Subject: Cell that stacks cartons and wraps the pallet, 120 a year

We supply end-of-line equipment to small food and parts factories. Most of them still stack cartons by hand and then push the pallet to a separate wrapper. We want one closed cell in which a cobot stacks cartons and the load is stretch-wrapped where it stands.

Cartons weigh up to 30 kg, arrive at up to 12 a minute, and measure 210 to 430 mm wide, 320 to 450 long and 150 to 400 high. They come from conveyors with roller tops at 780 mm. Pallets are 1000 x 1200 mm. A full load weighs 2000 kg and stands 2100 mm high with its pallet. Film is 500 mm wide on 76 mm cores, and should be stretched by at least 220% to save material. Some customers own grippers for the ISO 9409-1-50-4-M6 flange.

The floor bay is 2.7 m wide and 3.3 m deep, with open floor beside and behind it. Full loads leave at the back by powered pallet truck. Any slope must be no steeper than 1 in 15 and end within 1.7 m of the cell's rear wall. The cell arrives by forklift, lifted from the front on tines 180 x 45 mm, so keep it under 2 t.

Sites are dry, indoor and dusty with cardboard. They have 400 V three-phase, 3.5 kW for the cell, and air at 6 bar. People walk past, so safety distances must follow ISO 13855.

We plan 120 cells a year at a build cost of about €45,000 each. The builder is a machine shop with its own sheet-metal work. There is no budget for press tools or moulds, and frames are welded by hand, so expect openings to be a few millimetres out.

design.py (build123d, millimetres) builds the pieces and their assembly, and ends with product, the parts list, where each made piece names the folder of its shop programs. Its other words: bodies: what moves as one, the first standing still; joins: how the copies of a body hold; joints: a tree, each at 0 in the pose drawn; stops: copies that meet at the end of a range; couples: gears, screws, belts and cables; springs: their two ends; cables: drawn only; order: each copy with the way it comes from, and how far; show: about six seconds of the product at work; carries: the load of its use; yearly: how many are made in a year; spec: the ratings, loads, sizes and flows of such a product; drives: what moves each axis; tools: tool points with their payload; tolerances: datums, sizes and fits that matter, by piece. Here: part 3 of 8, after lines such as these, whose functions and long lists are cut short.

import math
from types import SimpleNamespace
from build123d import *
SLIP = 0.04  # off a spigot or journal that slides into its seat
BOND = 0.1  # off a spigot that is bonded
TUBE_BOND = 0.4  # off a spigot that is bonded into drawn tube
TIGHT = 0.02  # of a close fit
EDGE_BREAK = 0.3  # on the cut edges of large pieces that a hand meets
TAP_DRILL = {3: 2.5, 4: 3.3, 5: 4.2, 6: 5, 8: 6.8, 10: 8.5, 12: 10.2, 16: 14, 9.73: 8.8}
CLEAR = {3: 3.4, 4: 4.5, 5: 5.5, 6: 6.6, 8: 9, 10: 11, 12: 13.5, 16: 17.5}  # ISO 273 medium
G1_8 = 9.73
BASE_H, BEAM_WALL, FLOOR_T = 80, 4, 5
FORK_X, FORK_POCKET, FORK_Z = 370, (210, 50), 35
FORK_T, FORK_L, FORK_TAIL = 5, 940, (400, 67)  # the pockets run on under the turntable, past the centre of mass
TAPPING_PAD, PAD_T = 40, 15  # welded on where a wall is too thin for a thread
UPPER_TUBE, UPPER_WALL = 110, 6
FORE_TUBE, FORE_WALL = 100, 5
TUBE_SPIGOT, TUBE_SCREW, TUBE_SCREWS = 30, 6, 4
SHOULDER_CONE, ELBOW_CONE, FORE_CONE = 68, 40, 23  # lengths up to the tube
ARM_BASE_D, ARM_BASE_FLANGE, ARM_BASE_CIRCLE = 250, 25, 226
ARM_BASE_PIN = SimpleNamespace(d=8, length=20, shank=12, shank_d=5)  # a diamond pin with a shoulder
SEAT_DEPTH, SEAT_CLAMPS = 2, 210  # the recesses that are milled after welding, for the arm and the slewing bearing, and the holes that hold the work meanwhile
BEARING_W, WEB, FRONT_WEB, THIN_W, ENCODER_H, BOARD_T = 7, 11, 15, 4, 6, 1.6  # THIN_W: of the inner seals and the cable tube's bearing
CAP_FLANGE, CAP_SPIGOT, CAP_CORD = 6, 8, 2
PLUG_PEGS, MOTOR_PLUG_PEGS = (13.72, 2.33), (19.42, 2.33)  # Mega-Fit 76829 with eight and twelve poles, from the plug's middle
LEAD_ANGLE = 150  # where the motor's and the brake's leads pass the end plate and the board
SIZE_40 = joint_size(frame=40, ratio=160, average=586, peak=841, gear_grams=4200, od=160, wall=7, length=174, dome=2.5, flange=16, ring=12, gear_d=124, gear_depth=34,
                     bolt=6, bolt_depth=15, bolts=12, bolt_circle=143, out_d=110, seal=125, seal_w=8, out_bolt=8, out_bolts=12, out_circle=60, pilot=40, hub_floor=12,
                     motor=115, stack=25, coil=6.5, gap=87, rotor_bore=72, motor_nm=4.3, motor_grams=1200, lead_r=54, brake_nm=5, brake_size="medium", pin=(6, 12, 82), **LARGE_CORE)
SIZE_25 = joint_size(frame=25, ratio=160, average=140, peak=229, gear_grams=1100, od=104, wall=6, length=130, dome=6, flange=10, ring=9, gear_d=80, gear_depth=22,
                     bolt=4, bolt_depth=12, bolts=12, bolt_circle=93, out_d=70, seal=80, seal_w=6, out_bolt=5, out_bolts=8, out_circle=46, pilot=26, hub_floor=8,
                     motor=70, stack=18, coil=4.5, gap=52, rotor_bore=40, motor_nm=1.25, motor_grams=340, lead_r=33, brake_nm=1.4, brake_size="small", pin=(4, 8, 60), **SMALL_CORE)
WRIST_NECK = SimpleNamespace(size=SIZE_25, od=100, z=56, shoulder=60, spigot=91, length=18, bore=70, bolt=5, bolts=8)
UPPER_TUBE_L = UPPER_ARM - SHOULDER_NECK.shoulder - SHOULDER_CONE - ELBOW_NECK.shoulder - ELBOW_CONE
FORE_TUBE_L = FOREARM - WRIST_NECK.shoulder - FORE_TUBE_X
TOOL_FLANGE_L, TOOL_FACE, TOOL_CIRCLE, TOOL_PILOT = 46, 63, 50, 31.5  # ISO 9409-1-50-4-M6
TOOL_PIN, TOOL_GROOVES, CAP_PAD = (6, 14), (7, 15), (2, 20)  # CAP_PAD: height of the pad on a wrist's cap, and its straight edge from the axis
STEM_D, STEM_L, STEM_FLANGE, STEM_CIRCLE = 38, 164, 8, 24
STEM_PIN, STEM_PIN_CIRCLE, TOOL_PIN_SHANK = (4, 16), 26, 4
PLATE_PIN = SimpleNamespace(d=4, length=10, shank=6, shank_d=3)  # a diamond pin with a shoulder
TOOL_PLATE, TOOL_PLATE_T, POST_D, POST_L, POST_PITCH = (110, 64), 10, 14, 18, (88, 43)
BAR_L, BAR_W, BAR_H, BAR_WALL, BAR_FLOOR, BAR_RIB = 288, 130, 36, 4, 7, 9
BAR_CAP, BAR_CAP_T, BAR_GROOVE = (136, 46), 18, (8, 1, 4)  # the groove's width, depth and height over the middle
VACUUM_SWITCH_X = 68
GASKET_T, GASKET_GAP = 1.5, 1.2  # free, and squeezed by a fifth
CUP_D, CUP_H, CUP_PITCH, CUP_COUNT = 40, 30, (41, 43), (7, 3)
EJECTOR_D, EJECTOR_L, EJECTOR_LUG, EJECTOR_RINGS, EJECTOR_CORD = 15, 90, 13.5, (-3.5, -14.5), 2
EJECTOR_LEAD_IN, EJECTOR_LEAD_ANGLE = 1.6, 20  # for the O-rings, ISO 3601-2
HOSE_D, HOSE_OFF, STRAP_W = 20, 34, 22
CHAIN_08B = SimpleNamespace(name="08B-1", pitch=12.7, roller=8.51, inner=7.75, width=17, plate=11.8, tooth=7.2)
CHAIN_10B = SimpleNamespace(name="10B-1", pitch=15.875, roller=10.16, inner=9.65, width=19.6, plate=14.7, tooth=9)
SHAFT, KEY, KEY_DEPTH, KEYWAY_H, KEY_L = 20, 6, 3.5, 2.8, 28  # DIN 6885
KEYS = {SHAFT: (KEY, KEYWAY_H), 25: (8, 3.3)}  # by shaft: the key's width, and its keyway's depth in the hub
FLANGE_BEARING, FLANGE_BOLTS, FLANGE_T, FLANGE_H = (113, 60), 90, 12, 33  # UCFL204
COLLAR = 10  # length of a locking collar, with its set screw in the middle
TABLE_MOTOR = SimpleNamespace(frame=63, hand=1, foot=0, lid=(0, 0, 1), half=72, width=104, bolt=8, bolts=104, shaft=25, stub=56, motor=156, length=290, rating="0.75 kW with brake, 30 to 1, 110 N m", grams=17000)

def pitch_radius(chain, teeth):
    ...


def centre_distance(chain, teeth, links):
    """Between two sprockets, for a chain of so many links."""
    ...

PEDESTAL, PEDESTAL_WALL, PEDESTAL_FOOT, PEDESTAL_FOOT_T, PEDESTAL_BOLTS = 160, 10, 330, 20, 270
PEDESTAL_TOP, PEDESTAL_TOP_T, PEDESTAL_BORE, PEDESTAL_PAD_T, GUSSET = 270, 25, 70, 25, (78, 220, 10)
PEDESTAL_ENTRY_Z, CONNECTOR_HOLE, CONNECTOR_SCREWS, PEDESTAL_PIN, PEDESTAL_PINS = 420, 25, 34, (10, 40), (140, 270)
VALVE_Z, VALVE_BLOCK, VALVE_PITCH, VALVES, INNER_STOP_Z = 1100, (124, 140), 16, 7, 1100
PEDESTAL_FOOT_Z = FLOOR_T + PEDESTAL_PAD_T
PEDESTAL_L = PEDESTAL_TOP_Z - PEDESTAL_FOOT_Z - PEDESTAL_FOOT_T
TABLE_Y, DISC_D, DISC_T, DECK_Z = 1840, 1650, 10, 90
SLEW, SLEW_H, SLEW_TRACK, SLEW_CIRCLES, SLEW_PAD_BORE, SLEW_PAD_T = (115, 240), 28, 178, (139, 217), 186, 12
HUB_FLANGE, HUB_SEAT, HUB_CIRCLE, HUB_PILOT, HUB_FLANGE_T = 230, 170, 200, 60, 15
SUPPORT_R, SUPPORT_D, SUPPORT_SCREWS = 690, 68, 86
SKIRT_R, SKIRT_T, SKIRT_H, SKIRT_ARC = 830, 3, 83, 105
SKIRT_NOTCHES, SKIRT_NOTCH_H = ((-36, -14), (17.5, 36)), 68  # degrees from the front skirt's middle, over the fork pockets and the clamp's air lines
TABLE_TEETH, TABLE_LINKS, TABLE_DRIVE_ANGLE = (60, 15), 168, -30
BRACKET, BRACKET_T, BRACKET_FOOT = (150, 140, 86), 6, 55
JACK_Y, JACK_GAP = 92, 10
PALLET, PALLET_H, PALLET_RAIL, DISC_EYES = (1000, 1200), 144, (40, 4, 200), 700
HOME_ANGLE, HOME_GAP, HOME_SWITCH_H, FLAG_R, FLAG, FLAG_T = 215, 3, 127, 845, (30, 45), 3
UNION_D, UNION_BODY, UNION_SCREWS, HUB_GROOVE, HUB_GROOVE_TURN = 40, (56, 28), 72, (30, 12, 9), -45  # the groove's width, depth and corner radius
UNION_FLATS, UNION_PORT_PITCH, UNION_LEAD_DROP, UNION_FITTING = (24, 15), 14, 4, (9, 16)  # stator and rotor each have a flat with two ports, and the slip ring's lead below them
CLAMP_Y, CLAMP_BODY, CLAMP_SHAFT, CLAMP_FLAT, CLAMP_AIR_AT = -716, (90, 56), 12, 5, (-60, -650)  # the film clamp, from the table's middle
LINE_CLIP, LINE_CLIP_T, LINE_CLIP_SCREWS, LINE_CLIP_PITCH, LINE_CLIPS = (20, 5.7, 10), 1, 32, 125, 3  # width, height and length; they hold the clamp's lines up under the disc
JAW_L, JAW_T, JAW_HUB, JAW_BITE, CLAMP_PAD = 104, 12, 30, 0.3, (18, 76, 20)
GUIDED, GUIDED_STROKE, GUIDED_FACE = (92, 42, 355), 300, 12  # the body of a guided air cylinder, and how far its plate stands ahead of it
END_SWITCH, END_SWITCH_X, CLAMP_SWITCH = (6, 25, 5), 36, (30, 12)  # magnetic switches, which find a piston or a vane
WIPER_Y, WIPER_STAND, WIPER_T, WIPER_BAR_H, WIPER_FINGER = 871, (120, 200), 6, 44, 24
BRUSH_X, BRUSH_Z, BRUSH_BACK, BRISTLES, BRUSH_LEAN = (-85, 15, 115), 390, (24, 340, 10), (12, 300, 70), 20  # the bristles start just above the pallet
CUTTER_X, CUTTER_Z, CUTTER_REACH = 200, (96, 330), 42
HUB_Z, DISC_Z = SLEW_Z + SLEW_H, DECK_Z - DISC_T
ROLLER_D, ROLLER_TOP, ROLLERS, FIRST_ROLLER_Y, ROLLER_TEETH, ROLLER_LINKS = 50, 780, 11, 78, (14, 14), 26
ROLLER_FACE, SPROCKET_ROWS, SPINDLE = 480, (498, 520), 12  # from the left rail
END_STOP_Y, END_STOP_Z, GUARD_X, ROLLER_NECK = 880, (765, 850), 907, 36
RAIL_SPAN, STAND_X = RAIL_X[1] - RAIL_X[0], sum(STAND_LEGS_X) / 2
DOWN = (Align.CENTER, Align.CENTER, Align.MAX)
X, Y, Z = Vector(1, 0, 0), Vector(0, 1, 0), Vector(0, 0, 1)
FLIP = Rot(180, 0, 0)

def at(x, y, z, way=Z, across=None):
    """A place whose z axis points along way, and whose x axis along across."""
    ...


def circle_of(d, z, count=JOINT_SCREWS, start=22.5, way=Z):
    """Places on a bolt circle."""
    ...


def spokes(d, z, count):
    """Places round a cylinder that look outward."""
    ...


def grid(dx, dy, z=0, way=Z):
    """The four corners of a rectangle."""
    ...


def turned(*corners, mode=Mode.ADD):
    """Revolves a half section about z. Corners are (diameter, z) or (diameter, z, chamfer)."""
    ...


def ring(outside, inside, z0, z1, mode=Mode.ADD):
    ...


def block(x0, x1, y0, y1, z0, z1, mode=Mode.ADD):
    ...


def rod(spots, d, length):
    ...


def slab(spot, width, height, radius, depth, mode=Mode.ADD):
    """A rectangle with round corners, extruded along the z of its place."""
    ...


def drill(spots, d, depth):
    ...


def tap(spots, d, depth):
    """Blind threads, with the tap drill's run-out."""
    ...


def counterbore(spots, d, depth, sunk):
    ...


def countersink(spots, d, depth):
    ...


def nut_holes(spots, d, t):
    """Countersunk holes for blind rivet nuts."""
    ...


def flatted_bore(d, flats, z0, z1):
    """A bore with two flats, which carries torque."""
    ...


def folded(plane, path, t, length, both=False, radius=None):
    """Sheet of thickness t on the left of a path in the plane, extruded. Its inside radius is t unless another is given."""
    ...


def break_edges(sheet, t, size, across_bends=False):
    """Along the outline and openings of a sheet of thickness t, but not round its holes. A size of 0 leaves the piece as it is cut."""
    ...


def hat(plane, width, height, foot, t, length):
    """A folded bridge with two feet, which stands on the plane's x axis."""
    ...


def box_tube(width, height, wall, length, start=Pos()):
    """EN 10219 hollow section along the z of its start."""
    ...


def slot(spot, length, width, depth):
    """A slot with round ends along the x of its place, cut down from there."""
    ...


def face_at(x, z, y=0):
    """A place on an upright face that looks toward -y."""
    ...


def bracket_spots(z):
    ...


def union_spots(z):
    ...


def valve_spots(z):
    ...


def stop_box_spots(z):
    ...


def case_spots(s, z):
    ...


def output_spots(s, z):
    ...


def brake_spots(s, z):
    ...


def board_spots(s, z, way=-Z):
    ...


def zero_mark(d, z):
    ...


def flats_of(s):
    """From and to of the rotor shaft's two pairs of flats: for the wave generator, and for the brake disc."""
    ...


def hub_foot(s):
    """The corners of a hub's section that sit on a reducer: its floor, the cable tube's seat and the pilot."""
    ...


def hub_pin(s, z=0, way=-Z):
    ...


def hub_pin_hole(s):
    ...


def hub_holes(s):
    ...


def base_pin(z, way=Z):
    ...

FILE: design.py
def make_upper_arm_tube():
    with BuildPart() as tube:
        ring(UPPER_TUBE, UPPER_TUBE - 2 * UPPER_WALL, 0, UPPER_TUBE_L)
        for z in (TUBE_SPIGOT / 2, UPPER_TUBE_L - TUBE_SPIGOT / 2):
            countersink(spokes(UPPER_TUBE, z, TUBE_SCREWS), TUBE_SCREW, UPPER_WALL + 1)
    return tube.part


def make_forearm_cone():
    s, spigot, top = SIZE_40, FORE_TUBE - 2 * FORE_WALL - TUBE_BOND, FORE_CONE + TUBE_SPIGOT
    with BuildPart() as cone:
        turned(*hub_foot(s), (s.od - 6, 0, 0.5), (s.od - 6, 4), (FORE_TUBE + 16, 14), (FORE_TUBE, FORE_CONE - 1), (FORE_TUBE, FORE_CONE), (spigot, FORE_CONE), (spigot, top, 1),
               (spigot - 15, top, 0.5), (spigot - 15, s.hub_floor))
        hub_holes(s)
        zero_mark(s.od - 6, 2.25)
        drill(spokes(spigot, FORE_CONE + TUBE_SPIGOT / 2, TUBE_SCREWS), TUBE_SCREW, 9)
    return cone.part


def make_forearm_tube():
    with BuildPart() as tube:
        bore, floor = FORE_TUBE - 2 * FORE_WALL, FORE_TUBE_L - WRIST_NECK.length - 1
        turned((bore, 0), (FORE_TUBE, 0), (FORE_TUBE, FORE_TUBE_L), (WRIST_NECK.spigot, FORE_TUBE_L, 0.5), (WRIST_NECK.spigot, floor), (bore, floor))
        countersink(spokes(FORE_TUBE, TUBE_SPIGOT / 2, TUBE_SCREWS), TUBE_SCREW, FORE_WALL + 1)
        countersink(spokes(FORE_TUBE, FORE_TUBE_L - WRIST_NECK.length / 2, WRIST_NECK.bolts), WRIST_NECK.bolt, FORE_WALL + 1)
    return tube.part


def tool_pin(z, turn=45, way=Z):
    return Rot(0, 0, turn) * at(TOOL_CIRCLE / 2, 0, z, way)


def make_tool_flange():
    s, top = SIZE_25, TOOL_FLANGE_L
    with BuildPart() as flange:
        turned(*hub_foot(s), (s.od - 2, 0, 0.5), (s.od - 2, 24), (s.od - 10, 26), (TOOL_FACE + 8, top - 10), (TOOL_FACE, top - 8), (TOOL_FACE, top, 0.5),
               (TOOL_PILOT, top, 0.5), (TOOL_PILOT, s.hub_floor))
        for z in TOOL_GROOVES:
            ring(s.od, s.od - 4, z, z + 2.5, Mode.SUBTRACT)
        counterbore(output_spots(s, top), s.out_bolt, top, top - s.hub_floor - 20)
        tap(circle_of(TOOL_CIRCLE, top, 4, 0), 6, 14)
        drill([tool_pin(top)], TOOL_PIN[0], 8)
        hub_pin_hole(s)
        zero_mark(s.od - 2, 3)
    return flange.part


def make_drive_board(s):
    """Of its two bus plugs, the first takes the cable from the neck, and the second the one from the hollow shaft."""
    with BuildPart() as board:
        ring(s.board, s.tube + 4, 0, BOARD_T)
        drill([Rot(0, 0, turn) * Pos(s.board / 2, 0, BOARD_T) for turn in (0, -LEAD_ANGLE)], s.channel + 1, BOARD_T)  # for the arm cable, and for the motor's lead
        drill(board_spots(s, BOARD_T, Z), 3.2, BOARD_T)
        if s.core == "large":
            for (x, y), (aside, back) in zip((*s.plugs, (0, s.plug_r)), (PLUG_PEGS, PLUG_PEGS, MOTOR_PLUG_PEGS)):
                drill([at(x + side * aside, -y - back, BOARD_T) for side in (-1, 1)], 3, BOARD_T)
    return board.part


# Bought parts of the joints
def make_reducer_case(s):
    with BuildPart() as case:
        turned((s.nose + 8, s.web_z + 0.5), (s.gear_d - SLIP, s.web_z + 0.5, 1), (s.gear_d - SLIP, 0), (s.od, 0, 0.5), (s.od, s.flange, 0.5), (s.out_d + 0.6, s.flange),
               (s.out_d + 0.6, s.flange / 2 + 3), (s.out_d + 6.6, s.flange / 2), (s.out_d + 0.6, s.flange / 2 - 3), (s.out_d + 0.6, s.web_z + 3), (s.nose + 8, s.web_z + 3))
        drill(case_spots(s, s.flange), CLEAR[s.bolt], s.flange)
    return case.part


def make_reducer_output(s):
    """The flexspline's cup with the inner ring of the crossed roller bearing, and the shoulder that keeps the wave generator in."""
    keep = flats_of(s)[0][1] + 0.2
    with BuildPart() as output:
        turned((s.out_d - 3, s.web_z + 3.3), (s.out_d, s.web_z + 3.3), (s.out_d, s.flange / 2 - 3), (s.out_d + 6, s.flange / 2), (s.out_d, s.flange / 2 + 3), (s.out_d, s.out_z, 0.8),
               (s.pilot, s.out_z, 0.4), (s.pilot, s.out_z - 4), (s.shaft_bore, s.out_z - 4), (s.shaft_bore, 0), (s.out_d - 12, 0), (s.out_d - 12, keep), (s.out_d - 3, keep))
        drill(output_spots(s, s.out_z), s.out_bolt, 2 * s.out_bolt + 4)
        drill([hub_pin(s, s.out_z, Z)], s.pin[0], s.pin[1] / 2)
    return output.part


def make_wave_generator(s):
    (low, high), _ = flats_of(s)
    with BuildPart() as cam:
        turned((0, low), (s.nose + 7.4, low), (s.nose + 7.4, low + 3), (s.out_d - 3.4, low + 3), (s.out_d - 3.4, high), (0, high))
        flatted_bore(s.nose, s.flats, low, high)
    return cam.part


def make_output_seal(s):
    with BuildPart() as seal:
        turned((s.out_d + 3, 0), (s.seal, 0, 0.4), (s.seal, s.seal_w), (s.out_d + 2, s.seal_w), (s.out_d, s.seal_w / 2), (s.out_d, s.seal_w / 2 - 1))
    return seal.part


def make_lip_seal(shaft, bore):
    with BuildPart() as seal:
        turned((shaft + 2, 0), (bore, 0, 0.3), (bore, THIN_W), (shaft + 1.5, THIN_W), (shaft, THIN_W / 2 + 0.3), (shaft, THIN_W / 2 - 0.3))
    return seal.part


def make_tube_bearing_outer(s):
    with BuildPart() as outer:
        ring(s.tube_bearing, (s.tube + s.tube_bearing) / 2 - 0.8, 0, THIN_W)
    return outer.part


def make_tube_bearing_inner(s):
    with BuildPart() as inner:
        ring((s.tube + s.tube_bearing) / 2 - 1, s.tube, 0, THIN_W)
    return inner.part


def make_stator(s):
    with BuildPart() as stator:
        turned((s.gap, 0), (s.gap + 2.6, 0), (s.gap + 2.6, s.coil, 1.5), (s.motor - 5, s.coil, 1.5), (s.motor - 5, 0), (s.motor, 0), (s.motor, -s.stack), (s.motor - 5, -s.stack),
               (s.motor - 5, -s.stack - s.coil, 1.5), (s.gap + 2.6, -s.stack - s.coil, 1.5), (s.gap + 2.6, -s.stack), (s.gap, -s.stack))
    return stator.part


def make_magnet_ring(s):
    with BuildPart() as rotor:
        ring(s.gap - 1.2, s.rotor_bore, -s.stack - 2, 2)
    return rotor.part


def make_bearing_outer(s):
    with BuildPart() as outer:
        turned(((s.journal + s.bearing) / 2 - 1.8, 0), (s.bearing, 0, 0.3), (s.bearing, BEARING_W, 0.3), ((s.journal + s.bearing) / 2 - 1.8, BEARING_W))
    return outer.part


def make_bearing_inner(s):
    with BuildPart() as inner:
        ring((s.journal + s.bearing) / 2 - 2, s.journal, 0, BEARING_W)
    return inner.part


def make_wave_washer(s):
    with BuildPart() as washer:
        ring(s.bearing - 0.6, s.bearing - 5, 0, 2)
    return washer.part


def make_brake_body(s):
    with BuildPart() as body:
        disc = s.brake_circle - 2 * s.brake_bolt
        turned((s.nose + 7, 0), (s.brake, 0), (s.brake, -s.brake_l, 1), (s.nose + 7, -s.brake_l), (s.nose + 7, -6.2), (disc, -6.2), (disc, -2.8), (s.nose + 7, -2.8))
        drill(brake_spots(s, -s.brake_l), CLEAR[s.brake_bolt], s.brake_l)
    return body.part


def make_brake_disc(s):
    with BuildPart() as disc:
        rim = s.brake_circle - 2 * s.brake_bolt - 1
        turned((0, -1), (s.nose + 6, -1), (s.nose + 6, -3), (rim, -3), (rim, -6), (s.nose + 6, -6), (s.nose + 6, -s.brake_l - 2), (0, -s.brake_l - 2))
        flatted_bore(s.nose, s.flats, -s.brake_l - 2, 0)
    return disc.part


def puller_spots(bore, z):
    """Two M3 threads in an encoder ring, by which it is drawn off its seat."""
    return circle_of(bore + 6, z, 2, 90, -Z)


def make_motor_encoder(s):
    with BuildPart() as track:
        turned((s.encoder_seat, 0), (s.encoder, 0), (s.encoder, -ENCODER_H), (s.encoder - 8, -ENCODER_H), (s.encoder - 8, -ENCODER_H / 2), (s.encoder_seat, -ENCODER_H / 2))
        drill(puller_spots(s.encoder_seat, -ENCODER_H / 2), 3, ENCODER_H / 2)
    return track.part


def make_output_encoder(s):
    with BuildPart() as track:
        ring(s.encoder - 12, s.tube - 1, -ENCODER_H, -ENCODER_H / 2 - 0.5)
        drill(puller_spots(s.tube, -ENCODER_H), 3, ENCODER_H)
    return track.part


def make_standoff(s):
    with BuildPart() as standoff:
        with BuildSketch():
            RegularPolygon(2.75, 6, major_radius=False)
        extrude(amount=s.standoff)
        ring(3, 0, -6, 0)
        drill([at(0, 0, s.standoff)], 3, 7)
    return standoff.part


def make_cap_o_ring(s):
    with BuildPart() as o_ring:
        Torus((s.room - 0.8 * 2 * CAP_CORD + CAP_CORD) / 2, CAP_CORD / 2)
    return o_ring.part


# ---------------------------------------------------------------- Gripper
def stem_pin_spots(z):
    return circle_of(STEM_PIN_CIRCLE, z, 2, 0)


STEM_TOOL_PIN = tool_pin(STEM_FLANGE, 135)


def make_gripper_stem():
    with BuildPart() as stem:
        turned((0, -3), (TOOL_PILOT - SLIP, -3, 0.5), (TOOL_PILOT - SLIP, 0), (TOOL_FACE, 0, 0.5), (TOOL_FACE, STEM_FLANGE, 0.5), (STEM_D, STEM_FLANGE), (STEM_D, STEM_L, 0.5), (0, STEM_L))
        drill(circle_of(TOOL_CIRCLE, STEM_FLANGE, 4, 0), CLEAR[6], STEM_FLANGE)
        drill([STEM_TOOL_PIN], TOOL_PIN_SHANK, STEM_FLANGE)
        tap(circle_of(STEM_CIRCLE, STEM_L, 4, 45), 6, 13)
        centring, clocking = stem_pin_spots(STEM_L)
        drill([centring], STEM_PIN[0], STEM_PIN[1] / 2 + 1.5)
        drill([clocking], PLATE_PIN.shank_d, PLATE_PIN.shank + 1.5)
    return stem.part


def make_gripper_plate():
    with BuildPart() as plate:
        slab(Pos(), *TOOL_PLATE, 6, TOOL_PLATE_T)
        drill(circle_of(STEM_CIRCLE, TOOL_PLATE_T, 4, 45) + grid(*POST_PITCH, TOOL_PLATE_T), CLEAR[6], TOOL_PLATE_T)
        centring, clocking = (spot * FLIP for spot in stem_pin_spots(0))
        drill([centring], STEM_PIN[0], TOOL_PLATE_T)
        drill([clocking], PLATE_PIN.d, PLATE_PIN.length - PLATE_PIN.shank + 1.5)
    return plate.part


def make_gripper_post():
    with BuildPart() as post:
        ring(POST_D, CLEAR[6], 0, POST_L)
    return post.part


def cup_spots():
    (nx, ny), (dx, dy) = CUP_COUNT, CUP_PITCH
    return [at((i - (nx - 1) / 2) * dx, (j - (ny - 1) / 2) * dy, -BAR_H / 2, -Z) for i in range(nx) for j in range(ny)]


def bar_chambers():
    """Middle and width of the three vacuum chambers, one for each row of cups."""
    inner, outer = (CUP_PITCH[1] + BAR_RIB) / 2, BAR_W / 2 - BAR_WALL
    return [(-(inner + outer) / 2, outer - inner), (0, CUP_PITCH[1] - BAR_RIB), ((inner + outer) / 2, outer - inner)]


def bar_end_spots(x, way):
    return [at(x, side * CUP_PITCH[1] / 2, z, way) for side in (-1, 1) for z in (-BAR_H / 4, BAR_H / 4)]


def vacuum_switch_spots():
    return [at(VACUUM_SWITCH_X, y, BAR_H / 2) for y, _ in bar_chambers()]


def make_gripper_bar():
    with BuildPart() as bar:
        with BuildSketch(Plane.YZ):
            RectangleRounded(BAR_W, BAR_H, 3)
            for y, width in bar_chambers():
                with Locations((y, (BAR_FLOOR - BAR_WALL) / 2)):
                    RectangleRounded(width, BAR_H - BAR_FLOOR - BAR_WALL, 3, mode=Mode.SUBTRACT)
            with Locations(*[(side * BAR_W / 2, BAR_GROOVE[2]) for side in (-1, 1)]):
                Rectangle(2 * BAR_GROOVE[1], BAR_GROOVE[0], mode=Mode.SUBTRACT)
        extrude(amount=BAR_L / 2, both=True)
        drill(cup_spots(), G1_8, BAR_FLOOR)
        drill(vacuum_switch_spots(), 5, BAR_WALL)
        tap(grid(*POST_PITCH, BAR_H / 2), 6, 14)
        tap(bar_end_spots(BAR_L / 2, X) + bar_end_spots(-BAR_L / 2, -X), 4, 10)
    return bar.part


def make_bar_gasket():
    with BuildPart() as gasket:
        with BuildSketch():
            RectangleRounded(BAR_W + 4, BAR_H + 4, 5)
            for y, width in bar_chambers():
                with Locations((y, (BAR_FLOOR - BAR_WALL) / 2)):
                    RectangleRounded(width, BAR_H - BAR_FLOOR - BAR_WALL, 3, mode=Mode.SUBTRACT)
        extrude(amount=GASKET_T)
        drill(grid(CUP_PITCH[1], BAR_H / 2, GASKET_T), CLEAR[4], GASKET_T)
    return gasket.part


def make_bar_cap(ported=False):
    """Lies on the bar's end along +x. The ported one feeds an ejector in each chamber."""
    with BuildPart() as cap:
        slab(at(0, 0, 0, X), *BAR_CAP, 8, BAR_CAP_T)
        counterbore(bar_end_spots(BAR_CAP_T, X), 4, BAR_CAP_T, 6)
        if ported:
            for y, _ in bar_chambers():
                drill([at(BAR_CAP_T, y, 0, X)], EJECTOR_D, BAR_CAP_T)
                with Locations(at(BAR_CAP_T, y, 0, X)):
                    Cone(EJECTOR_D / 2, EJECTOR_D / 2 + EJECTOR_LEAD_IN * math.tan(math.radians(EJECTOR_LEAD_ANGLE)), EJECTOR_LEAD_IN, align=DOWN, mode=Mode.SUBTRACT)
                tap([at(BAR_CAP_T, y, -EJECTOR_LUG, X)], 4, 9)
                tap([at(BAR_CAP_T / 2, y, BAR_CAP[1] / 2)], 5, 7)
                drill([at(BAR_CAP_T / 2, y, BAR_CAP[1] / 2)], TAP_DRILL[5], BAR_CAP[1] / 2)
    return cap.part


def make_ejector():
    """Air comes in at the groove between its two O-rings and leaves through its head; it draws from its inner end. The nozzles are left out"""
    body, groove, half = EJECTOR_D - BOND, EJECTOR_D - 1.6 * EJECTOR_CORD, 0.7 * EJECTOR_CORD
    with BuildPart() as ejector:
        turned((4, -EJECTOR_L), (body, -EJECTOR_L, 1), (body, 0), (EJECTOR_D + 4, 0), (EJECTOR_D + 4, 3), (4, 3))
        slab(at(-EJECTOR_LUG, 0, 0), 12, 9, 2, 3)
        for z in (*EJECTOR_RINGS, -BAR_CAP_T / 2):
            ring(EJECTOR_D, groove, z - half, z + half, Mode.SUBTRACT)
        drill([at(EJECTOR_D, 0, -BAR_CAP_T / 2, X)], 2.5, EJECTOR_D)
        drill([at(-EJECTOR_LUG, 0, 3)], CLEAR[4], 3)
    return ejector.part


def make_ejector_o_ring():
    with BuildPart() as o_ring:
        Torus((EJECTOR_D - 0.6 * EJECTOR_CORD) / 2, EJECTOR_CORD / 2)
    return o_ring.part


def make_push_in_fitting(tube, d, length):
    with BuildPart() as fitting:
        turned((2.4, -4), (5, -4), (5, 0), (d, 0), (d, length - 4), (d - 2, length - 4), (d - 2, length), (tube, length), (tube, 6), (2.4, 6))
    return fitting.part


def make_vacuum_switch():
    with BuildPart() as switch:
        with BuildSketch():
            RegularPolygon(6, 6, major_radius=False)
        extrude(amount=4)
        turned((0, -BAR_WALL), (5, -BAR_WALL, 0.5), (5, 4), (11, 4), (11, 10, 1), (0, 10))
        drill([at(0, 0, -BAR_WALL, -Z)], 1.5, BAR_WALL)
    return switch.part


def make_suction_cup():
    with BuildPart() as cup:
        turned((4, -BAR_FLOOR), (G1_8, -BAR_FLOOR, 0.5), (G1_8, 0), (16, 0), (16, 5), (CUP_D - 4, 11), (CUP_D - 4, 13), (22, 18), (CUP_D, CUP_H), (CUP_D - 3, CUP_H), (17, 18), (CUP_D - 10, 12), (4, 6))
    return cup.part


def make_hose_strap(d):
    """A worm-drive band clamp round a tube along z, with a boss along +x."""
    with BuildPart() as strap:
        ring(d + 1.6, d, -STRAP_W / 2, STRAP_W / 2)
        block(d / 2 + 0.2, d / 2 + HOSE_OFF - HOSE_D / 2 - 6, -9, 9, -STRAP_W / 2, STRAP_W / 2)
        worm = Rot(0, 0, 60) * at(d / 2 + 5.5, -11, 0, Y)
        rod([worm], 10, 22)
        slab(worm * Pos(-2.7, 0, 2), 5, 14, 1, 18)
        rod([worm * Pos(0, 0, 22)], 7, 7)
    return strap.part


def make_hose_eye():
    with BuildPart() as eye:
        ring(HOSE_D + 12, HOSE_D + 2, -6, 6)
        block(-HOSE_D / 2 - 6, -HOSE_D / 2 - 3, -6, 6, -6, 6)
        block(HOSE_D / 2 + 3, HOSE_D / 2 + 16, -4, 4, -5, 5)
    return eye.part


def make_stem_clip():
    with BuildPart() as clip:
        ring(STEM_D + 4, STEM_D, -7, 7)
        rod([at(STEM_D / 2 + HOSE_D / 2 + 3, 0, -7)], HOSE_D + 6, 14)
        drill([at(STEM_D / 2 + HOSE_D / 2 + 3, 0, 7)], HOSE_D + 2, 14)
    return clip.part

# ---------------------------------------------------------------- Bought drive parts
def make_chain(chain, teeth, links, phase=0):
    """A closed loop round a sprocket at the origin and one on +x. Its plates are drawn as two bands"""
    (r1, r2), distance = [pitch_radius(chain, n) for n in teeth], centre_distance(chain, teeth, links)
    lean = math.asin((r1 - r2) / distance)
    run, wrap = distance * math.cos(lean) / chain.pitch, teeth[1] * (0.5 - lean / math.pi)
    upper, lower = Vector(math.sin(lean), math.cos(lean)), Vector(math.sin(lean), -math.cos(lean))

    def pin(s):
        if s < run:
            return upper * r1 + upper.rotate(Axis.Z, -90) * s * chain.pitch
        if s < run + wrap:
            return X * distance + upper.rotate(Axis.Z, (run - s) * 360 / teeth[1]) * r2
        if s < 2 * run + wrap:
            return X * distance + lower * r2 + lower.rotate(Axis.Z, -90) * (s - run - wrap) * chain.pitch
        return lower.rotate(Axis.Z, (2 * run + wrap - s) * 360 / teeth[0]) * r1

    with BuildPart() as loop:
        with BuildSketch(Plane.XY.offset(-chain.width / 2), Plane.XY.offset(chain.inner / 2)):
            for off, mode in ((chain.plate / 2, Mode.ADD), (-chain.plate / 2, Mode.SUBTRACT)):
                near, far = r1 + off, r2 + off
                with BuildLine():
                    Line(upper * near, X * distance + upper * far)
                    ThreePointArc(X * distance + upper * far, X * (distance + far), X * distance + lower * far)
                    Line(X * distance + lower * far, lower * near)
                    ThreePointArc(lower * near, -X * near, upper * near)
                make_face(mode=mode)
        extrude(amount=(chain.width - chain.inner) / 2, dir=Z)
        with Locations(*[pin(s + phase % 1) for s in range(links)]):
            Cylinder(chain.roller / 2, chain.inner + 1)
    return loop.part


def chain_seats(chain, teeth, links):
    """How far each of the two sprockets is turned, so that the chain's rollers lie in its gaps."""
    distance = centre_distance(chain, teeth, links)
    lean = math.asin((pitch_radius(chain, teeth[0]) - pitch_radius(chain, teeth[1])) / distance)
    return -math.degrees(lean), -math.degrees(lean) + distance * math.cos(lean) / chain.pitch % 1 * 360 / teeth[1]


def sprocket_teeth(chain, teeth, z):
    """A toothed plate centred on z, with a gap on +y."""
    radius, seat = pitch_radius(chain, teeth), 0.52 * chain.roller
    with BuildSketch(mode=Mode.PRIVATE) as gap:
        with BuildLine():
            ThreePointArc((-0.866 * seat, radius - seat / 2), (0, radius - seat), (0.866 * seat, radius - seat / 2))
            Polyline((0.866 * seat, radius - seat / 2), (1.73 * seat, radius + seat), (-1.73 * seat, radius + seat), (-0.866 * seat, radius - seat / 2))
        make_face()
    with BuildSketch(Plane.XY.offset(z - chain.tooth / 2)) as plate:
        Circle(radius + 0.15 * chain.pitch)
        with PolarLocations(0, teeth):
            add(gap.sketch, mode=Mode.SUBTRACT)
    extrude(plate.sketch, chain.tooth)


def keyed_bore(d, z0, z1):
    """A bore with its keyway on +x."""
    width, depth = KEYS[d]
    ring(d, 0, z0, z1, Mode.SUBTRACT)
    block(0, d / 2 + depth, -width / 2, width / 2, z0, z1, Mode.SUBTRACT)


SET_SCREW_Z = -15  # in a sprocket's hub, from the middle of its teeth


def make_sprocket(chain, teeth, bore, rows=(0,)):
    with BuildPart() as sprocket:
        ring(bore + 20, 0, SET_SCREW_Z - 7, rows[-1])
        for z in rows:
            sprocket_teeth(chain, teeth, z)
        keyed_bore(bore, SET_SCREW_Z - 7, rows[-1] + chain.tooth)
        drill([at(-bore / 2 - 10, 0, SET_SCREW_Z, -X)], 6, 12)
    return sprocket.part


def make_table_sprocket():
    with BuildPart() as sprocket:
        sprocket_teeth(CHAIN_10B, TABLE_TEETH[0], 0)
        ring(HUB_SEAT, 0, -10, 10, Mode.SUBTRACT)
        drill(circle_of(HUB_CIRCLE, 10, 6, 0), CLEAR[8], 20)
    return sprocket.part


def make_key():
    with BuildPart() as key:
        with BuildSketch():
            SlotOverall(KEY_L, KEY)
        extrude(amount=KEY)
    return key.part


def key_place(z):
    """Where a key lies in a shaft along z."""
    return at(SHAFT / 2 - KEY_DEPTH, 0, z, X, Z)


def make_shaft(length, keys=()):
    with BuildPart() as shaft:
        ring(SHAFT - TIGHT, 0, 0, length)
        for z in keys:
            slot(key_place(z) * Pos(0, 0, KEY), KEY_L, KEY, KEY)
    return shaft.part


def terminal_box(g):
    """The middle of its lid, in the gearmotor's frame."""
    return at(g.half + 0.42 * g.length, g.hand * g.frame, g.foot + g.width / 2, Vector(g.lid)) * Pos(0, 0, g.motor / 2 + 46)


def make_gearmotor(g):
    """Stands on z = 0 with its output along z; the motor points along +x."""
    axis, start, top = at(g.half, g.hand * g.frame, g.foot + g.width / 2, X, g.hand * Y), 26, g.foot + g.width
    with BuildPart() as case:
        slab(at(0, g.hand * g.frame / 4, g.foot), 2 * g.half, 2 * g.half + g.frame / 2, 12, g.width)
        if g.foot:
            slab(Pos(), 2 * g.half - 8, 2 * g.half - 8, 8, g.foot)
        rod([axis], 0.9 * g.width, start)
        rod([axis * Pos(0, 0, start)], g.motor, g.length - start)
        chamfer(case.faces().sort_by(Axis.X)[-1].edges(), 10)
        with Locations(axis * Pos(0, 0, 0.45 * g.length)):
            with PolarLocations(g.motor / 2, 20):
                Box(18, 8, 0.5 * g.length, mode=Mode.SUBTRACT)  # between the cooling fins
        with Locations(axis * Pos(0, 0, g.length)):
            with PolarLocations(0.27 * g.motor, 10):
                Box(0.2 * g.motor, 9, 8, mode=Mode.SUBTRACT)  # the fan's grille
        slab(terminal_box(g), 80, 86, 8, -58)
        drill([at(0, 0, top)], g.shaft + 16.2, top)
        drill(grid(g.bolts, g.bolts, top), CLEAR[g.bolt], top)
    return case.part


def output_screw(g):
    return at(-g.shaft / 2 - 8, 0, g.foot + g.width + COLLAR / 2, -X)


def make_gearmotor_output(g):
    """A keyed stub shaft, or a keyed hollow shaft with a locking collar where it has none."""
    top = g.foot + g.width + (0 if g.stub else COLLAR)
    with BuildPart() as output:
        ring(g.shaft + 16, 0, g.foot, top)
        if g.stub:
            ring(g.shaft, 0, -g.stub, 0)
            width, depth = KEYS[g.shaft]
            block(0, g.shaft / 2 + depth - 0.3, -width / 2, width / 2, 2 - g.stub, 0.4 * -g.stub)
        else:
            keyed_bore(g.shaft, g.foot, top)
            drill([output_screw(g)], 6, 10)
    return output.part


def flange_spots(z):
    return [at(0, side * FLANGE_BOLTS / 2, z) for side in (-1, 1)]


def make_flange_bearing():
    length, width = FLANGE_BEARING
    with BuildPart() as housing:
        with BuildSketch():
            Polygon((11, -length / 2), (width / 2, -10), (width / 2, 10), (11, length / 2), (-11, length / 2), (-width / 2, 10), (-width / 2, -10), (-11, -length / 2), align=None)
        extrude(amount=FLANGE_T)
        turned((0, 0), (width - 2, 0), (width - 2, FLANGE_H - COLLAR, 3), (0, FLANGE_H - COLLAR))
        drill([at(0, 0, FLANGE_H)], SHAFT + 10.2, FLANGE_H)
        drill(flange_spots(FLANGE_T), 12, FLANGE_T)
    return housing.part


INSERT_SCREW = at(SHAFT / 2 + 5, 0, FLANGE_H - COLLAR / 2, X)


def make_bearing_insert():
    with BuildPart() as insert:
        ring(SHAFT + 10, SHAFT, 1, FLANGE_H)
        drill([INSERT_SCREW], 6, 7)
    return insert.part


def make_roller_spindle(length):
    with BuildPart() as spindle:
        ring(SPINDLE, 0, 0, length)
        drill([at(0, 0, length), at(0, 0, 0, -Z)], 8, 16)
    return spindle.part


def roller_shell(z0, z1):
    turned((SPINDLE + 0.2, z0), (ROLLER_D, z0, 1.5), (ROLLER_D, z1, 1.5), (SPINDLE + 0.2, z1), (SPINDLE + 0.2, z1 - 12), (ROLLER_D - 3, z1 - 12), (ROLLER_D - 3, z0 + 12), (SPINDLE + 0.2, z0 + 12))


def make_idler_shell(length):
    with BuildPart() as shell:
        roller_shell(5, length - 5)
    return shell.part


def make_conveyor_roller():
    with BuildPart() as shell:
        roller_shell(4, ROLLER_FACE)
        ring(ROLLER_NECK, 0, ROLLER_FACE, RAIL_SPAN - 4)
        for z in SPROCKET_ROWS:
            sprocket_teeth(CHAIN_08B, ROLLER_TEETH[0], z)
        drill([at(0, 0, RAIL_SPAN)], SPINDLE + 0.2, RAIL_SPAN)
    return shell.part


def guided_spots(y):
    """Four screws through a guided cylinder, between its bores. It pushes along z, and y is up."""
    return [at(side * 18.3, y, z, Y) for side in (-1, 1) for z in (-30, 30 - GUIDED[2])]


def guided_face_spots(z):
    return [at(side * 16, 0, z) for side in (-1, 1)]


GUIDES, GUIDED_PISTON = [at(side * 32, 0, 2, -Z) for side in (-1, 1)], (10 - GUIDED[2], 25 - GUIDED[2])


GUIDED_SWITCHES = [at(END_SWITCH_X, GUIDED[1] / 2, sum(GUIDED_PISTON) / 2 + stroke, Y) for stroke in (0, GUIDED_STROKE)]


def make_end_switch():
    with BuildPart() as switch:
        slab(Pos(), *END_SWITCH[:2], 1, END_SWITCH[2])
    return switch.part


def make_guided_body():
    width, height, length = GUIDED
    with BuildPart() as body:
        slab(Pos(), width, height, 3, -length)
        ring(25, 0, GUIDED_PISTON[0], GUIDED_PISTON[1] + GUIDED_STROKE, Mode.SUBTRACT)
        ring(12.1, 0, GUIDED_PISTON[1], 0, Mode.SUBTRACT)
        drill([spot * FLIP for spot in GUIDES], 16.1, length + 2)
        drill(guided_spots(height / 2), CLEAR[5], height)
    return body.part


def make_guided_rods():
    width, height, length = GUIDED
    with BuildPart() as rods:
        slab(at(0, 0, 2), width - 10, height - 4, 3, GUIDED_FACE - 2)
        turned((0, GUIDED_PISTON[0]), (24.9, GUIDED_PISTON[0]), (24.9, GUIDED_PISTON[1]), (12, GUIDED_PISTON[1]), (12, 2), (0, 2))
        rod(GUIDES, 16, length)
        drill(guided_face_spots(GUIDED_FACE), 6, GUIDED_FACE - 2)
    return rods.part


# ---------------------------------------------------------------- Pedestal
def pedestal_pin_spots(z):
    """Reamed through foot and pad together."""
    return grid(*PEDESTAL_PINS, z)[::3]


def make_pedestal_pad():
    """Reaches from one fork channel to the other, which take the arm's moment."""
    with BuildPart() as pad:
        slab(Pos(), 2 * (FORK_X - FORK_T) - FORK_POCKET[0], PEDESTAL_FOOT + 10, 12, PEDESTAL_PAD_T)
        drill(grid(PEDESTAL_BOLTS, PEDESTAL_BOLTS, PEDESTAL_PAD_T), 16, PEDESTAL_PAD_T)
        drill(pedestal_pin_spots(PEDESTAL_PAD_T), PEDESTAL_PIN[0], PEDESTAL_PAD_T)
    return pad.part


def make_pedestal_foot():
    with BuildPart() as foot:
        slab(Pos(), PEDESTAL_FOOT, PEDESTAL_FOOT, 20, PEDESTAL_FOOT_T)
        drill(grid(PEDESTAL_BOLTS, PEDESTAL_BOLTS, PEDESTAL_FOOT_T), CLEAR[16], PEDESTAL_FOOT_T)
        drill(pedestal_pin_spots(PEDESTAL_FOOT_T), PEDESTAL_PIN[0], PEDESTAL_FOOT_T)
    return foot.part


VALVE_PLACE, INNER_STOP_PLACE = at(-PEDESTAL / 2, 0, VALVE_Z, -X, -Y), at(PEDESTAL / 2, 0, INNER_STOP_Z, X)
CONNECTOR_PLACE, EXHAUST_PLACE = (face_at(0, z, -PEDESTAL / 2) for z in (PEDESTAL_ENTRY_Z, VALVE_Z))


def make_pedestal_tube():
    low = Pos(0, 0, -PEDESTAL_FOOT_Z - PEDESTAL_FOOT_T)
    with BuildPart() as tube:
        box_tube(PEDESTAL, PEDESTAL, PEDESTAL_WALL, PEDESTAL_L)
        drill([low * CONNECTOR_PLACE], CONNECTOR_HOLE, PEDESTAL_WALL)
        drill([low * CONNECTOR_PLACE * spot for spot in grid(CONNECTOR_SCREWS, CONNECTOR_SCREWS)], 4, PEDESTAL_WALL)
        drill([low * place * spot for place in (VALVE_PLACE, EXHAUST_PLACE) for spot in valve_spots(0)], 5, PEDESTAL_WALL)
        drill([low * INNER_STOP_PLACE * spot for spot in stop_box_spots(0)], 5, PEDESTAL_WALL)
    return tube.part


def make_pedestal_gusset():
    width, height, t = GUSSET
    with BuildPart() as gusset:
        with BuildSketch(Plane.XZ):
            Polygon((0, 10), (10, 0), (width, 0), (width, 15), (15, height), (0, height), align=None)
        extrude(amount=t / 2, both=True)
    return gusset.part


PEDESTAL_TOP_PIN = Rot(0, 0, -90) * base_pin(PEDESTAL_TOP_T)


def make_pedestal_top(edge=EDGE_BREAK):
    with BuildPart() as top:
        slab(Pos(), PEDESTAL_TOP, PEDESTAL_TOP, 40, PEDESTAL_TOP_T)
        break_edges(top, PEDESTAL_TOP_T, edge)
        drill([at(0, 0, PEDESTAL_TOP_T)], PEDESTAL_BORE, PEDESTAL_TOP_T)
        drill([at(0, 0, PEDESTAL_TOP_T)], ARM_BASE_D, SEAT_DEPTH)
        drill(grid(SEAT_CLAMPS, SEAT_CLAMPS, PEDESTAL_TOP_T), CLEAR[8], PEDESTAL_TOP_T)
        drill([PEDESTAL_TOP_PIN], ARM_BASE_PIN.shank_d, PEDESTAL_TOP_T)
        drill(circle_of(ARM_BASE_CIRCLE, PEDESTAL_TOP_T), CLEAR[12], PEDESTAL_TOP_T)
    return top.part


# ---------------------------------------------------------------- Turntable
def make_slewing_pad():
    """The film clamp's air lines and its switches' lead come in through its slot."""
    with BuildPart() as pad:
        slab(Pos(), SLEW[1] + 24, SLEW[1] + 24, 20, SLEW_PAD_T)
        drill([at(0, 0, SLEW_PAD_T)], SLEW_PAD_BORE, SLEW_PAD_T)
        drill(grid(SEAT_CLAMPS, SEAT_CLAMPS, SLEW_PAD_T), CLEAR[8], SLEW_PAD_T)
        block(-UNION_PORT_PITCH / 2 - 4, UNION_PORT_PITCH / 2 + 4, -SLEW[1], 0, 0, SLEW_PAD_T, Mode.SUBTRACT)
        drill([at(0, 0, SLEW_PAD_T)], SLEW[1] + BOND, SEAT_DEPTH)
        drill(circle_of(SLEW_CIRCLES[1], SLEW_PAD_T), 8, SLEW_PAD_T)
    return pad.part


def make_slewing_outer_ring():
    track, middle = SLEW_TRACK + 0.5, SLEW_H / 2
    with BuildPart() as outer:
        turned((track, 0), (SLEW[1], 0, 1), (SLEW[1], SLEW_H - 1, 1), (track, SLEW_H - 1), (track, middle + 8), (track + 16, middle), (track, middle - 8))
        counterbore(circle_of(SLEW_CIRCLES[1], SLEW_H - 1), 8, SLEW_H, 10)
    return outer.part


def make_slewing_inner_ring():
    track, middle = SLEW_TRACK, SLEW_H / 2
    with BuildPart() as inner:
        turned((SLEW[0], 0), (track, 0), (track, middle - 8), (track + 16, middle), (track, middle + 8), (track, SLEW_H), (SLEW[0], SLEW_H, 1))
        drill(circle_of(SLEW_CIRCLES[0], SLEW_H), 8, SLEW_H)
    return inner.part


def union_screw(r):
    """In the hub's pilot, opposite the groove for the air lines."""
    return Rot(0, 0, HUB_GROOVE_TURN + 180) * at(r, 0, DISC_Z - HUB_Z + (DISC_T - 1) / 2, X)


def make_table_hub():
    top = DISC_Z - HUB_Z
    with BuildPart() as hub:
        turned((UNION_D + 0.2, -5, 1), (SLEW[0] - SLIP, -5, 1), (SLEW[0] - SLIP, 0), (HUB_SEAT - BOND, 0, 1), (HUB_SEAT - BOND, top - HUB_FLANGE_T), (HUB_FLANGE, top - HUB_FLANGE_T, 1),
               (HUB_FLANGE, top, 1), (HUB_PILOT - 0.5, top), (HUB_PILOT - 0.5, top + DISC_T - 1, 1), (UNION_D + 0.2, top + DISC_T - 1))
        slab(Rot(0, 0, HUB_GROOVE_TURN) * Pos(HUB_FLANGE / 2, 0, top - HUB_GROOVE[1]), HUB_FLANGE, HUB_GROOVE[0], HUB_GROOVE[2], HUB_GROOVE[1] + DISC_T, Mode.SUBTRACT)
        drill([union_screw(HUB_PILOT / 2)], 5, HUB_PILOT / 2)
        counterbore(circle_of(SLEW_CIRCLES[0], top), 8, top, 10)
        drill(circle_of(HUB_CIRCLE, top, 6, 0), 8, HUB_FLANGE_T)
        drill(circle_of(HUB_CIRCLE, top, 6, 30), 10, HUB_FLANGE_T)
    return hub.part


STATOR_PORTS = [face_at(side * UNION_PORT_PITCH / 2, 7, -UNION_FLATS[0]) for side in (-1, 1)]
ROTOR_PORTS = [at(UNION_FLATS[1], side * UNION_PORT_PITCH / 2, DISC_Z - FLOOR_T - HUB_GROOVE[1] / 2, X) for side in (-1, 1)]


def make_union_stator():
    d, height = UNION_BODY
    with BuildPart() as stator:
        slab(Pos(), UNION_SCREWS + 14, 30, 4, 5)
        turned((0, 0), (d, 0), (d, height, 1), (24.1, height), (24.1, 8), (0, 8))
        block(-d / 2, d / 2, -d, -UNION_FLATS[0], 0, height, Mode.SUBTRACT)
        drill(STATOR_PORTS, 5, 6)
        drill(union_spots(5), CLEAR[4], 5)
    return stator.part


def make_union_rotor():
    """Its flat looks along the hub's groove."""
    neck, top = UNION_BODY[1] + 0.2, DECK_Z - FLOOR_T - 2
    with BuildPart() as rotor:
        turned((0, 8.2), (24, 8.2), (24, neck), (UNION_D, neck), (UNION_D, top, 1), (0, top))
        block(UNION_FLATS[1], UNION_D, -UNION_D, UNION_D, DISC_Z - FLOOR_T - HUB_GROOVE[1] - 2, top, Mode.SUBTRACT)
        drill(ROTOR_PORTS, 5, 6)
    return rotor.part


PALLET_RAIL_PLACES = ([Rot(0, 0, turn) * Pos(PALLET[0] / 2 + 5, 0, 0) for turn in (0, 180)]
                      + [Rot(0, 0, -90) * Pos(PALLET[1] / 2 + 5, side * (PALLET[0] - PALLET_RAIL[2]) / 2, 0) for side in (-1, 1)])


def pallet_rail_spots(z):
    return [at(0.6 * PALLET_RAIL[0], side * 0.4 * PALLET_RAIL[2], z) for side in (-1, 1)]


TABLE_TURNS = chain_seats(CHAIN_10B, TABLE_TEETH, TABLE_LINKS)
HUB_PLACE = Rot(0, 0, TABLE_DRIVE_ANGLE + TABLE_TURNS[0])


def disc_spots():
    return [HUB_PLACE * spot for spot in circle_of(HUB_CIRCLE, DISC_T, 6, 30)]


FLAG_PLACE = Rot(0, 0, HOME_ANGLE) * Pos(FLAG_R, 0, DISC_T)
CLAMP_PLACE = at(-JAW_T / 2 - 4, CLAMP_Y, DISC_T + CLAMP_BODY[1] / 2, X)  # the actuator's face: z is its shaft, x looks at the pallet, y up
JAW_SCREW = at(0, JAW_HUB / 2, JAW_T / 2, Y)


def flag_spots(z):
    return [at(x, 0, z) for x in (-70, -48)]


def clamp_foot_spots(t):
    length, height = CLAMP_BODY
    return [at(side * (height / 2 + 7), t - height / 2, z, Y) for side in (-1, 1) for z in (-10, 10 - length)]


# The clamp's lines leave the hub's groove and run straight to their hole. The clips keep them off the chain, and the last one lies inside the fork tails.
GROOVE_PLACE = HUB_PLACE * Rot(0, 0, HUB_GROOVE_TURN)
LINE_START, LINE_END = (GROOVE_PLACE * Pos(HUB_FLANGE, 0, 0)).position, Vector(CLAMP_AIR_AT[0], CLAMP_AIR_AT[1] + 60)
LINE_CLIP_PLACES = [at(*LINE_START, -Z, (LINE_END - LINE_START).normalized()) * Pos(25 + k * LINE_CLIP_PITCH, 0, 0) for k in range(LINE_CLIPS)]


def line_clip_spots(z):
    return [at(0, side * LINE_CLIP_SCREWS / 2, z) for side in (-1, 1)]


def make_line_clip():
    width, height, length = LINE_CLIP
    with BuildPart() as clip:
        hat(Plane.YZ, width, height, (LINE_CLIP_SCREWS + length + 2 - width) / 2, LINE_CLIP_T, length)
        drill(line_clip_spots(LINE_CLIP_T), CLEAR[4], LINE_CLIP_T)
    return clip.part


def make_home_flag():
    """Stands out over the skirt, so that the home switch sees no other steel and can be reached."""
    width, height = FLAG
    with BuildPart() as flag:
        folded(Plane.XZ, [(-80, 0), (-30, 0), (0, 15), (0, height)], FLAG_T, width, both=True)
        drill(flag_spots(FLAG_T), CLEAR[5], FLAG_T)
    return flag.part


def make_clamp_actuator():
    length, height = CLAMP_BODY
    with BuildPart() as body:
        slab(Pos(), height, height, 6, -length)
        block(-height / 2 - 14, height / 2 + 14, -height / 2, 5 - height / 2, -length, 0)
        drill([Pos()], CLAMP_SHAFT + 0.1, length - 6)
        drill(clamp_foot_spots(5), CLEAR[5], 5)
    return body.part


def make_clamp_switch():
    """On the actuator's back: one switch for open and one for shut."""
    with BuildPart() as switch:
        slab(Pos(), CLAMP_SWITCH[0], CLAMP_SWITCH[0], 4, -CLAMP_SWITCH[1])
    return switch.part


def make_clamp_shaft():
    with BuildPart() as shaft:
        ring(CLAMP_SHAFT, 0, 6.2 - CLAMP_BODY[0], JAW_T + 6)
        block(-CLAMP_SHAFT, CLAMP_SHAFT, CLAMP_FLAT, CLAMP_SHAFT, 2, JAW_T + 6, Mode.SUBTRACT)
    return shaft.part


def make_clamp_jaw():
    """Swings over the roped film and presses it into the rubber pad."""
    width = CLAMP_BODY[1] - 2 * (CLAMP_PAD[2] - JAW_BITE)
    with BuildPart() as jaw:
        with BuildSketch():
            Circle(JAW_HUB / 2)
            with Locations((JAW_L / 2, 0)):
                SlotOverall(JAW_L, width)
        extrude(amount=JAW_T)
        with BuildSketch():
            Circle(CLAMP_SHAFT / 2 + BOND)
            with Locations((0, CLAMP_FLAT + BOND)):
                Rectangle(JAW_HUB, JAW_HUB, align=(Align.CENTER, Align.MIN), mode=Mode.SUBTRACT)
        extrude(amount=JAW_T, mode=Mode.SUBTRACT)
        drill([JAW_SCREW], 5, JAW_HUB / 2 - CLAMP_FLAT)
    return jaw.part


def make_clamp_pad():
    width, length, height = CLAMP_PAD
    with BuildPart() as pad:
        block(-width / 2, width / 2, -length, 0, 0, height)
    return pad.part


def make_table_disc(edge=EDGE_BREAK):
    with BuildPart() as disc:
        ring(DISC_D, HUB_PILOT, 0, DISC_T)
        if edge:
            chamfer(disc.edges().filter_by(GeomType.CIRCLE).group_by(SortBy.RADIUS)[-1], edge)
        countersink(disc_spots(), 10, DISC_T)
        drill([place * spot for place in PALLET_RAIL_PLACES for spot in pallet_rail_spots(DISC_T)], 8, DISC_T)
        drill([FLAG_PLACE * spot for spot in flag_spots(0)] + [CLAMP_PLACE * spot for spot in clamp_foot_spots(0)], 5, DISC_T)
        drill([at(*CLAMP_AIR_AT, DISC_T)], 24, DISC_T)
        drill([place * spot for place in LINE_CLIP_PLACES for spot in line_clip_spots(0)], 4, DISC_T)
        drill(circle_of(DISC_EYES, DISC_T, 3, 90), 12, DISC_T)  # for lifting eyes
    return disc.part


def make_pallet_rail():
    leg, t, length = PALLET_RAIL
    with BuildPart() as rail:
        folded(Plane.XZ, [(0, leg), (0, 0), (leg, 0)], t, length, both=True)
        drill(pallet_rail_spots(t), CLEAR[8], t)
    return rail.part


def make_table_skirt(notches=()):
    with BuildPart() as skirt:
        with BuildSketch(Plane.XZ):
            with Locations((SKIRT_R, 0)):
                Rectangle(SKIRT_T, SKIRT_H, align=(Align.MIN, Align.MIN))
        revolve(axis=Axis.Z, revolution_arc=SKIRT_ARC)
        for start, end in notches:
            with BuildSketch(Plane.XZ.rotated((0, 0, SKIRT_ARC / 2 + start))) as notch:
                with Locations((SKIRT_R, 0)):
                    Rectangle(4 * SKIRT_T, 2 * SKIRT_NOTCH_H)
            revolve(notch.sketch, Axis.Z, end - start, mode=Mode.SUBTRACT)
    return skirt.part


def make_table_drive_bracket():
    length, width, height = BRACKET
    with BuildPart() as bracket:
        hat(Plane.YZ, width + 2 * BRACKET_T + 8, height, BRACKET_FOOT - BRACKET_T, BRACKET_T, length)
        drill([at(0, 0, height)], 88, BRACKET_T)
        nut_holes(grid(TABLE_MOTOR.bolts, TABLE_MOTOR.bolts, height), TABLE_MOTOR.bolt, BRACKET_T)
        for spot in bracket_spots(BRACKET_T):  # slots, to tension the chain
            slot(spot, 26, CLEAR[8], BRACKET_T)
    return bracket.part


JACK_PLACES = [at(-BRACKET[0] / 2 - JACK_GAP, side * JACK_Y, FLOOR_T + TAPPING_PAD / 2, -X) for side in (-1, 1)]
SUPPORT_AXLE = DISC_Z - SUPPORT_D / 2 - FLOOR_T


def make_support_fork():
    with BuildPart() as fork:
        slab(Pos(), 44, SUPPORT_SCREWS + 18, 4, 5)
        for side in (-1, 1):
            block(side * 17, side * 22, -16, 16, 0, SUPPORT_AXLE + 14)
        rod([at(-22, 0, SUPPORT_AXLE, X)], 15, 44)
        drill([at(0, side * SUPPORT_SCREWS / 2, 5) for side in (-1, 1)], CLEAR[5], 5)
    return fork.part


def make_support_wheel():
    with BuildPart() as wheel:
        turned((15.1, -16.7), (SUPPORT_D, -16.7, 3), (SUPPORT_D, 16.7, 3), (15.1, 16.7))
    return wheel.part


def make_pallet():
    (width, length), board = PALLET, 22
    with BuildPart() as pallet:
        for i in (-1, 0, 1):
            x, y = i * (width / 2 - 50), i * (length / 2 - 72)
            block(x - 50, x + 50, -length / 2, length / 2, 0, board)
            block(-width / 2, width / 2, y - 72, y + 72, PALLET_H - 2 * board, PALLET_H - board)
            for j in (-1, 0, 1):
                block(x - 50, x + 50, j * (length / 2 - 72) - 72, j * (length / 2 - 72) + 72, board, PALLET_H - 2 * board)
        for i in range(-3, 4):
            block(i * (width - 100) / 6 - 50, i * (width - 100) / 6 + 50, -length / 2, length / 2, PALLET_H - board, PALLET_H)
    return pallet.part


# ---------------------------------------------------------------- Film cutter and wiper, in their cylinder's frame
# The roper lifts again for the last quarter turn, so with the table at home the film fans out from the clamp to its full width at the load's right corner. The cylinder pushes
# the hot wire through it beyond the clamp. The three brushes meet the load 29 before the stroke ends; their bristles lean toward the cut, so that they wipe the tail flat as they bend.
WIPER_Z = BASE_H + WIPER_STAND[1] + GUIDED[1] / 2
WIPER_PLACE = at(FORK_X, WIPER_Y, WIPER_Z, Y, -X)
BRUSH_PLACES, CUTTER_PLACE = [Pos(x, BRUSH_Z - WIPER_Z, 0) for x in BRUSH_X], Pos(CUTTER_X, sum(CUTTER_Z) / 2 - WIPER_Z, 0)
CUTTER_L = CUTTER_Z[1] - CUTTER_Z[0]


def brush_spots(z):
    return [at(0, side * (BRUSH_BACK[1] / 2 - 10), z) for side in (-1, 1)]


def cutter_spots(z):
    return [at(side * 13, 0, z) for side in (-1, 1)]


def make_wiper_stand():
    width, height = WIPER_STAND
    with BuildPart() as stand:
        box_tube(width, height, WIPER_T, GUIDED[2], at(0, 0, 0, Y))
        drill([at(0, GUIDED[2], height / 2, Y, -X) * spot for spot in guided_spots(0)], 5, WIPER_T)
    return stand.part


def make_wiper_plate():
    """A bar with an upright finger for each brush, and a tab that reaches down to the cutter."""
    x0, x1, low = BRUSH_X[0] - WIPER_FINGER / 2, CUTTER_X + 20, CUTTER_PLACE.position.Y - 14
    with BuildPart() as plate:
        block(x0, x1, -WIPER_BAR_H / 2, WIPER_BAR_H / 2, 0, WIPER_T)
        slab(at(CUTTER_X, low / 2, 0), 2 * (x1 - CUTTER_X), -low, 5, WIPER_T)
        for place in BRUSH_PLACES:
            slab(place, WIPER_FINGER, BRUSH_BACK[1], 5, WIPER_T)
        countersink(guided_face_spots(WIPER_T), 6, WIPER_T)
        drill([place * spot for place in BRUSH_PLACES for spot in brush_spots(WIPER_T)], 5, WIPER_T)
        drill([CUTTER_PLACE * spot for spot in cutter_spots(WIPER_T)], 4, WIPER_T)
    return plate.part


def make_wiper_brush():
    """Its bristles are drawn as a block"""
    (width, length, t), (thick, span, depth) = BRUSH_BACK, BRISTLES
    lean = depth * math.tan(math.radians(BRUSH_LEAN))
    with BuildPart() as brush:
        slab(Pos(), width, length, 3, t)
        with BuildSketch(Plane.XZ):
            Polygon((-thick / 2, t), (thick / 2, t), (lean + thick / 2, t + depth), (lean - thick / 2, t + depth), align=None)
        extrude(amount=span / 2, both=True)
        drill(brush_spots(t), CLEAR[5], t)
    return brush.part
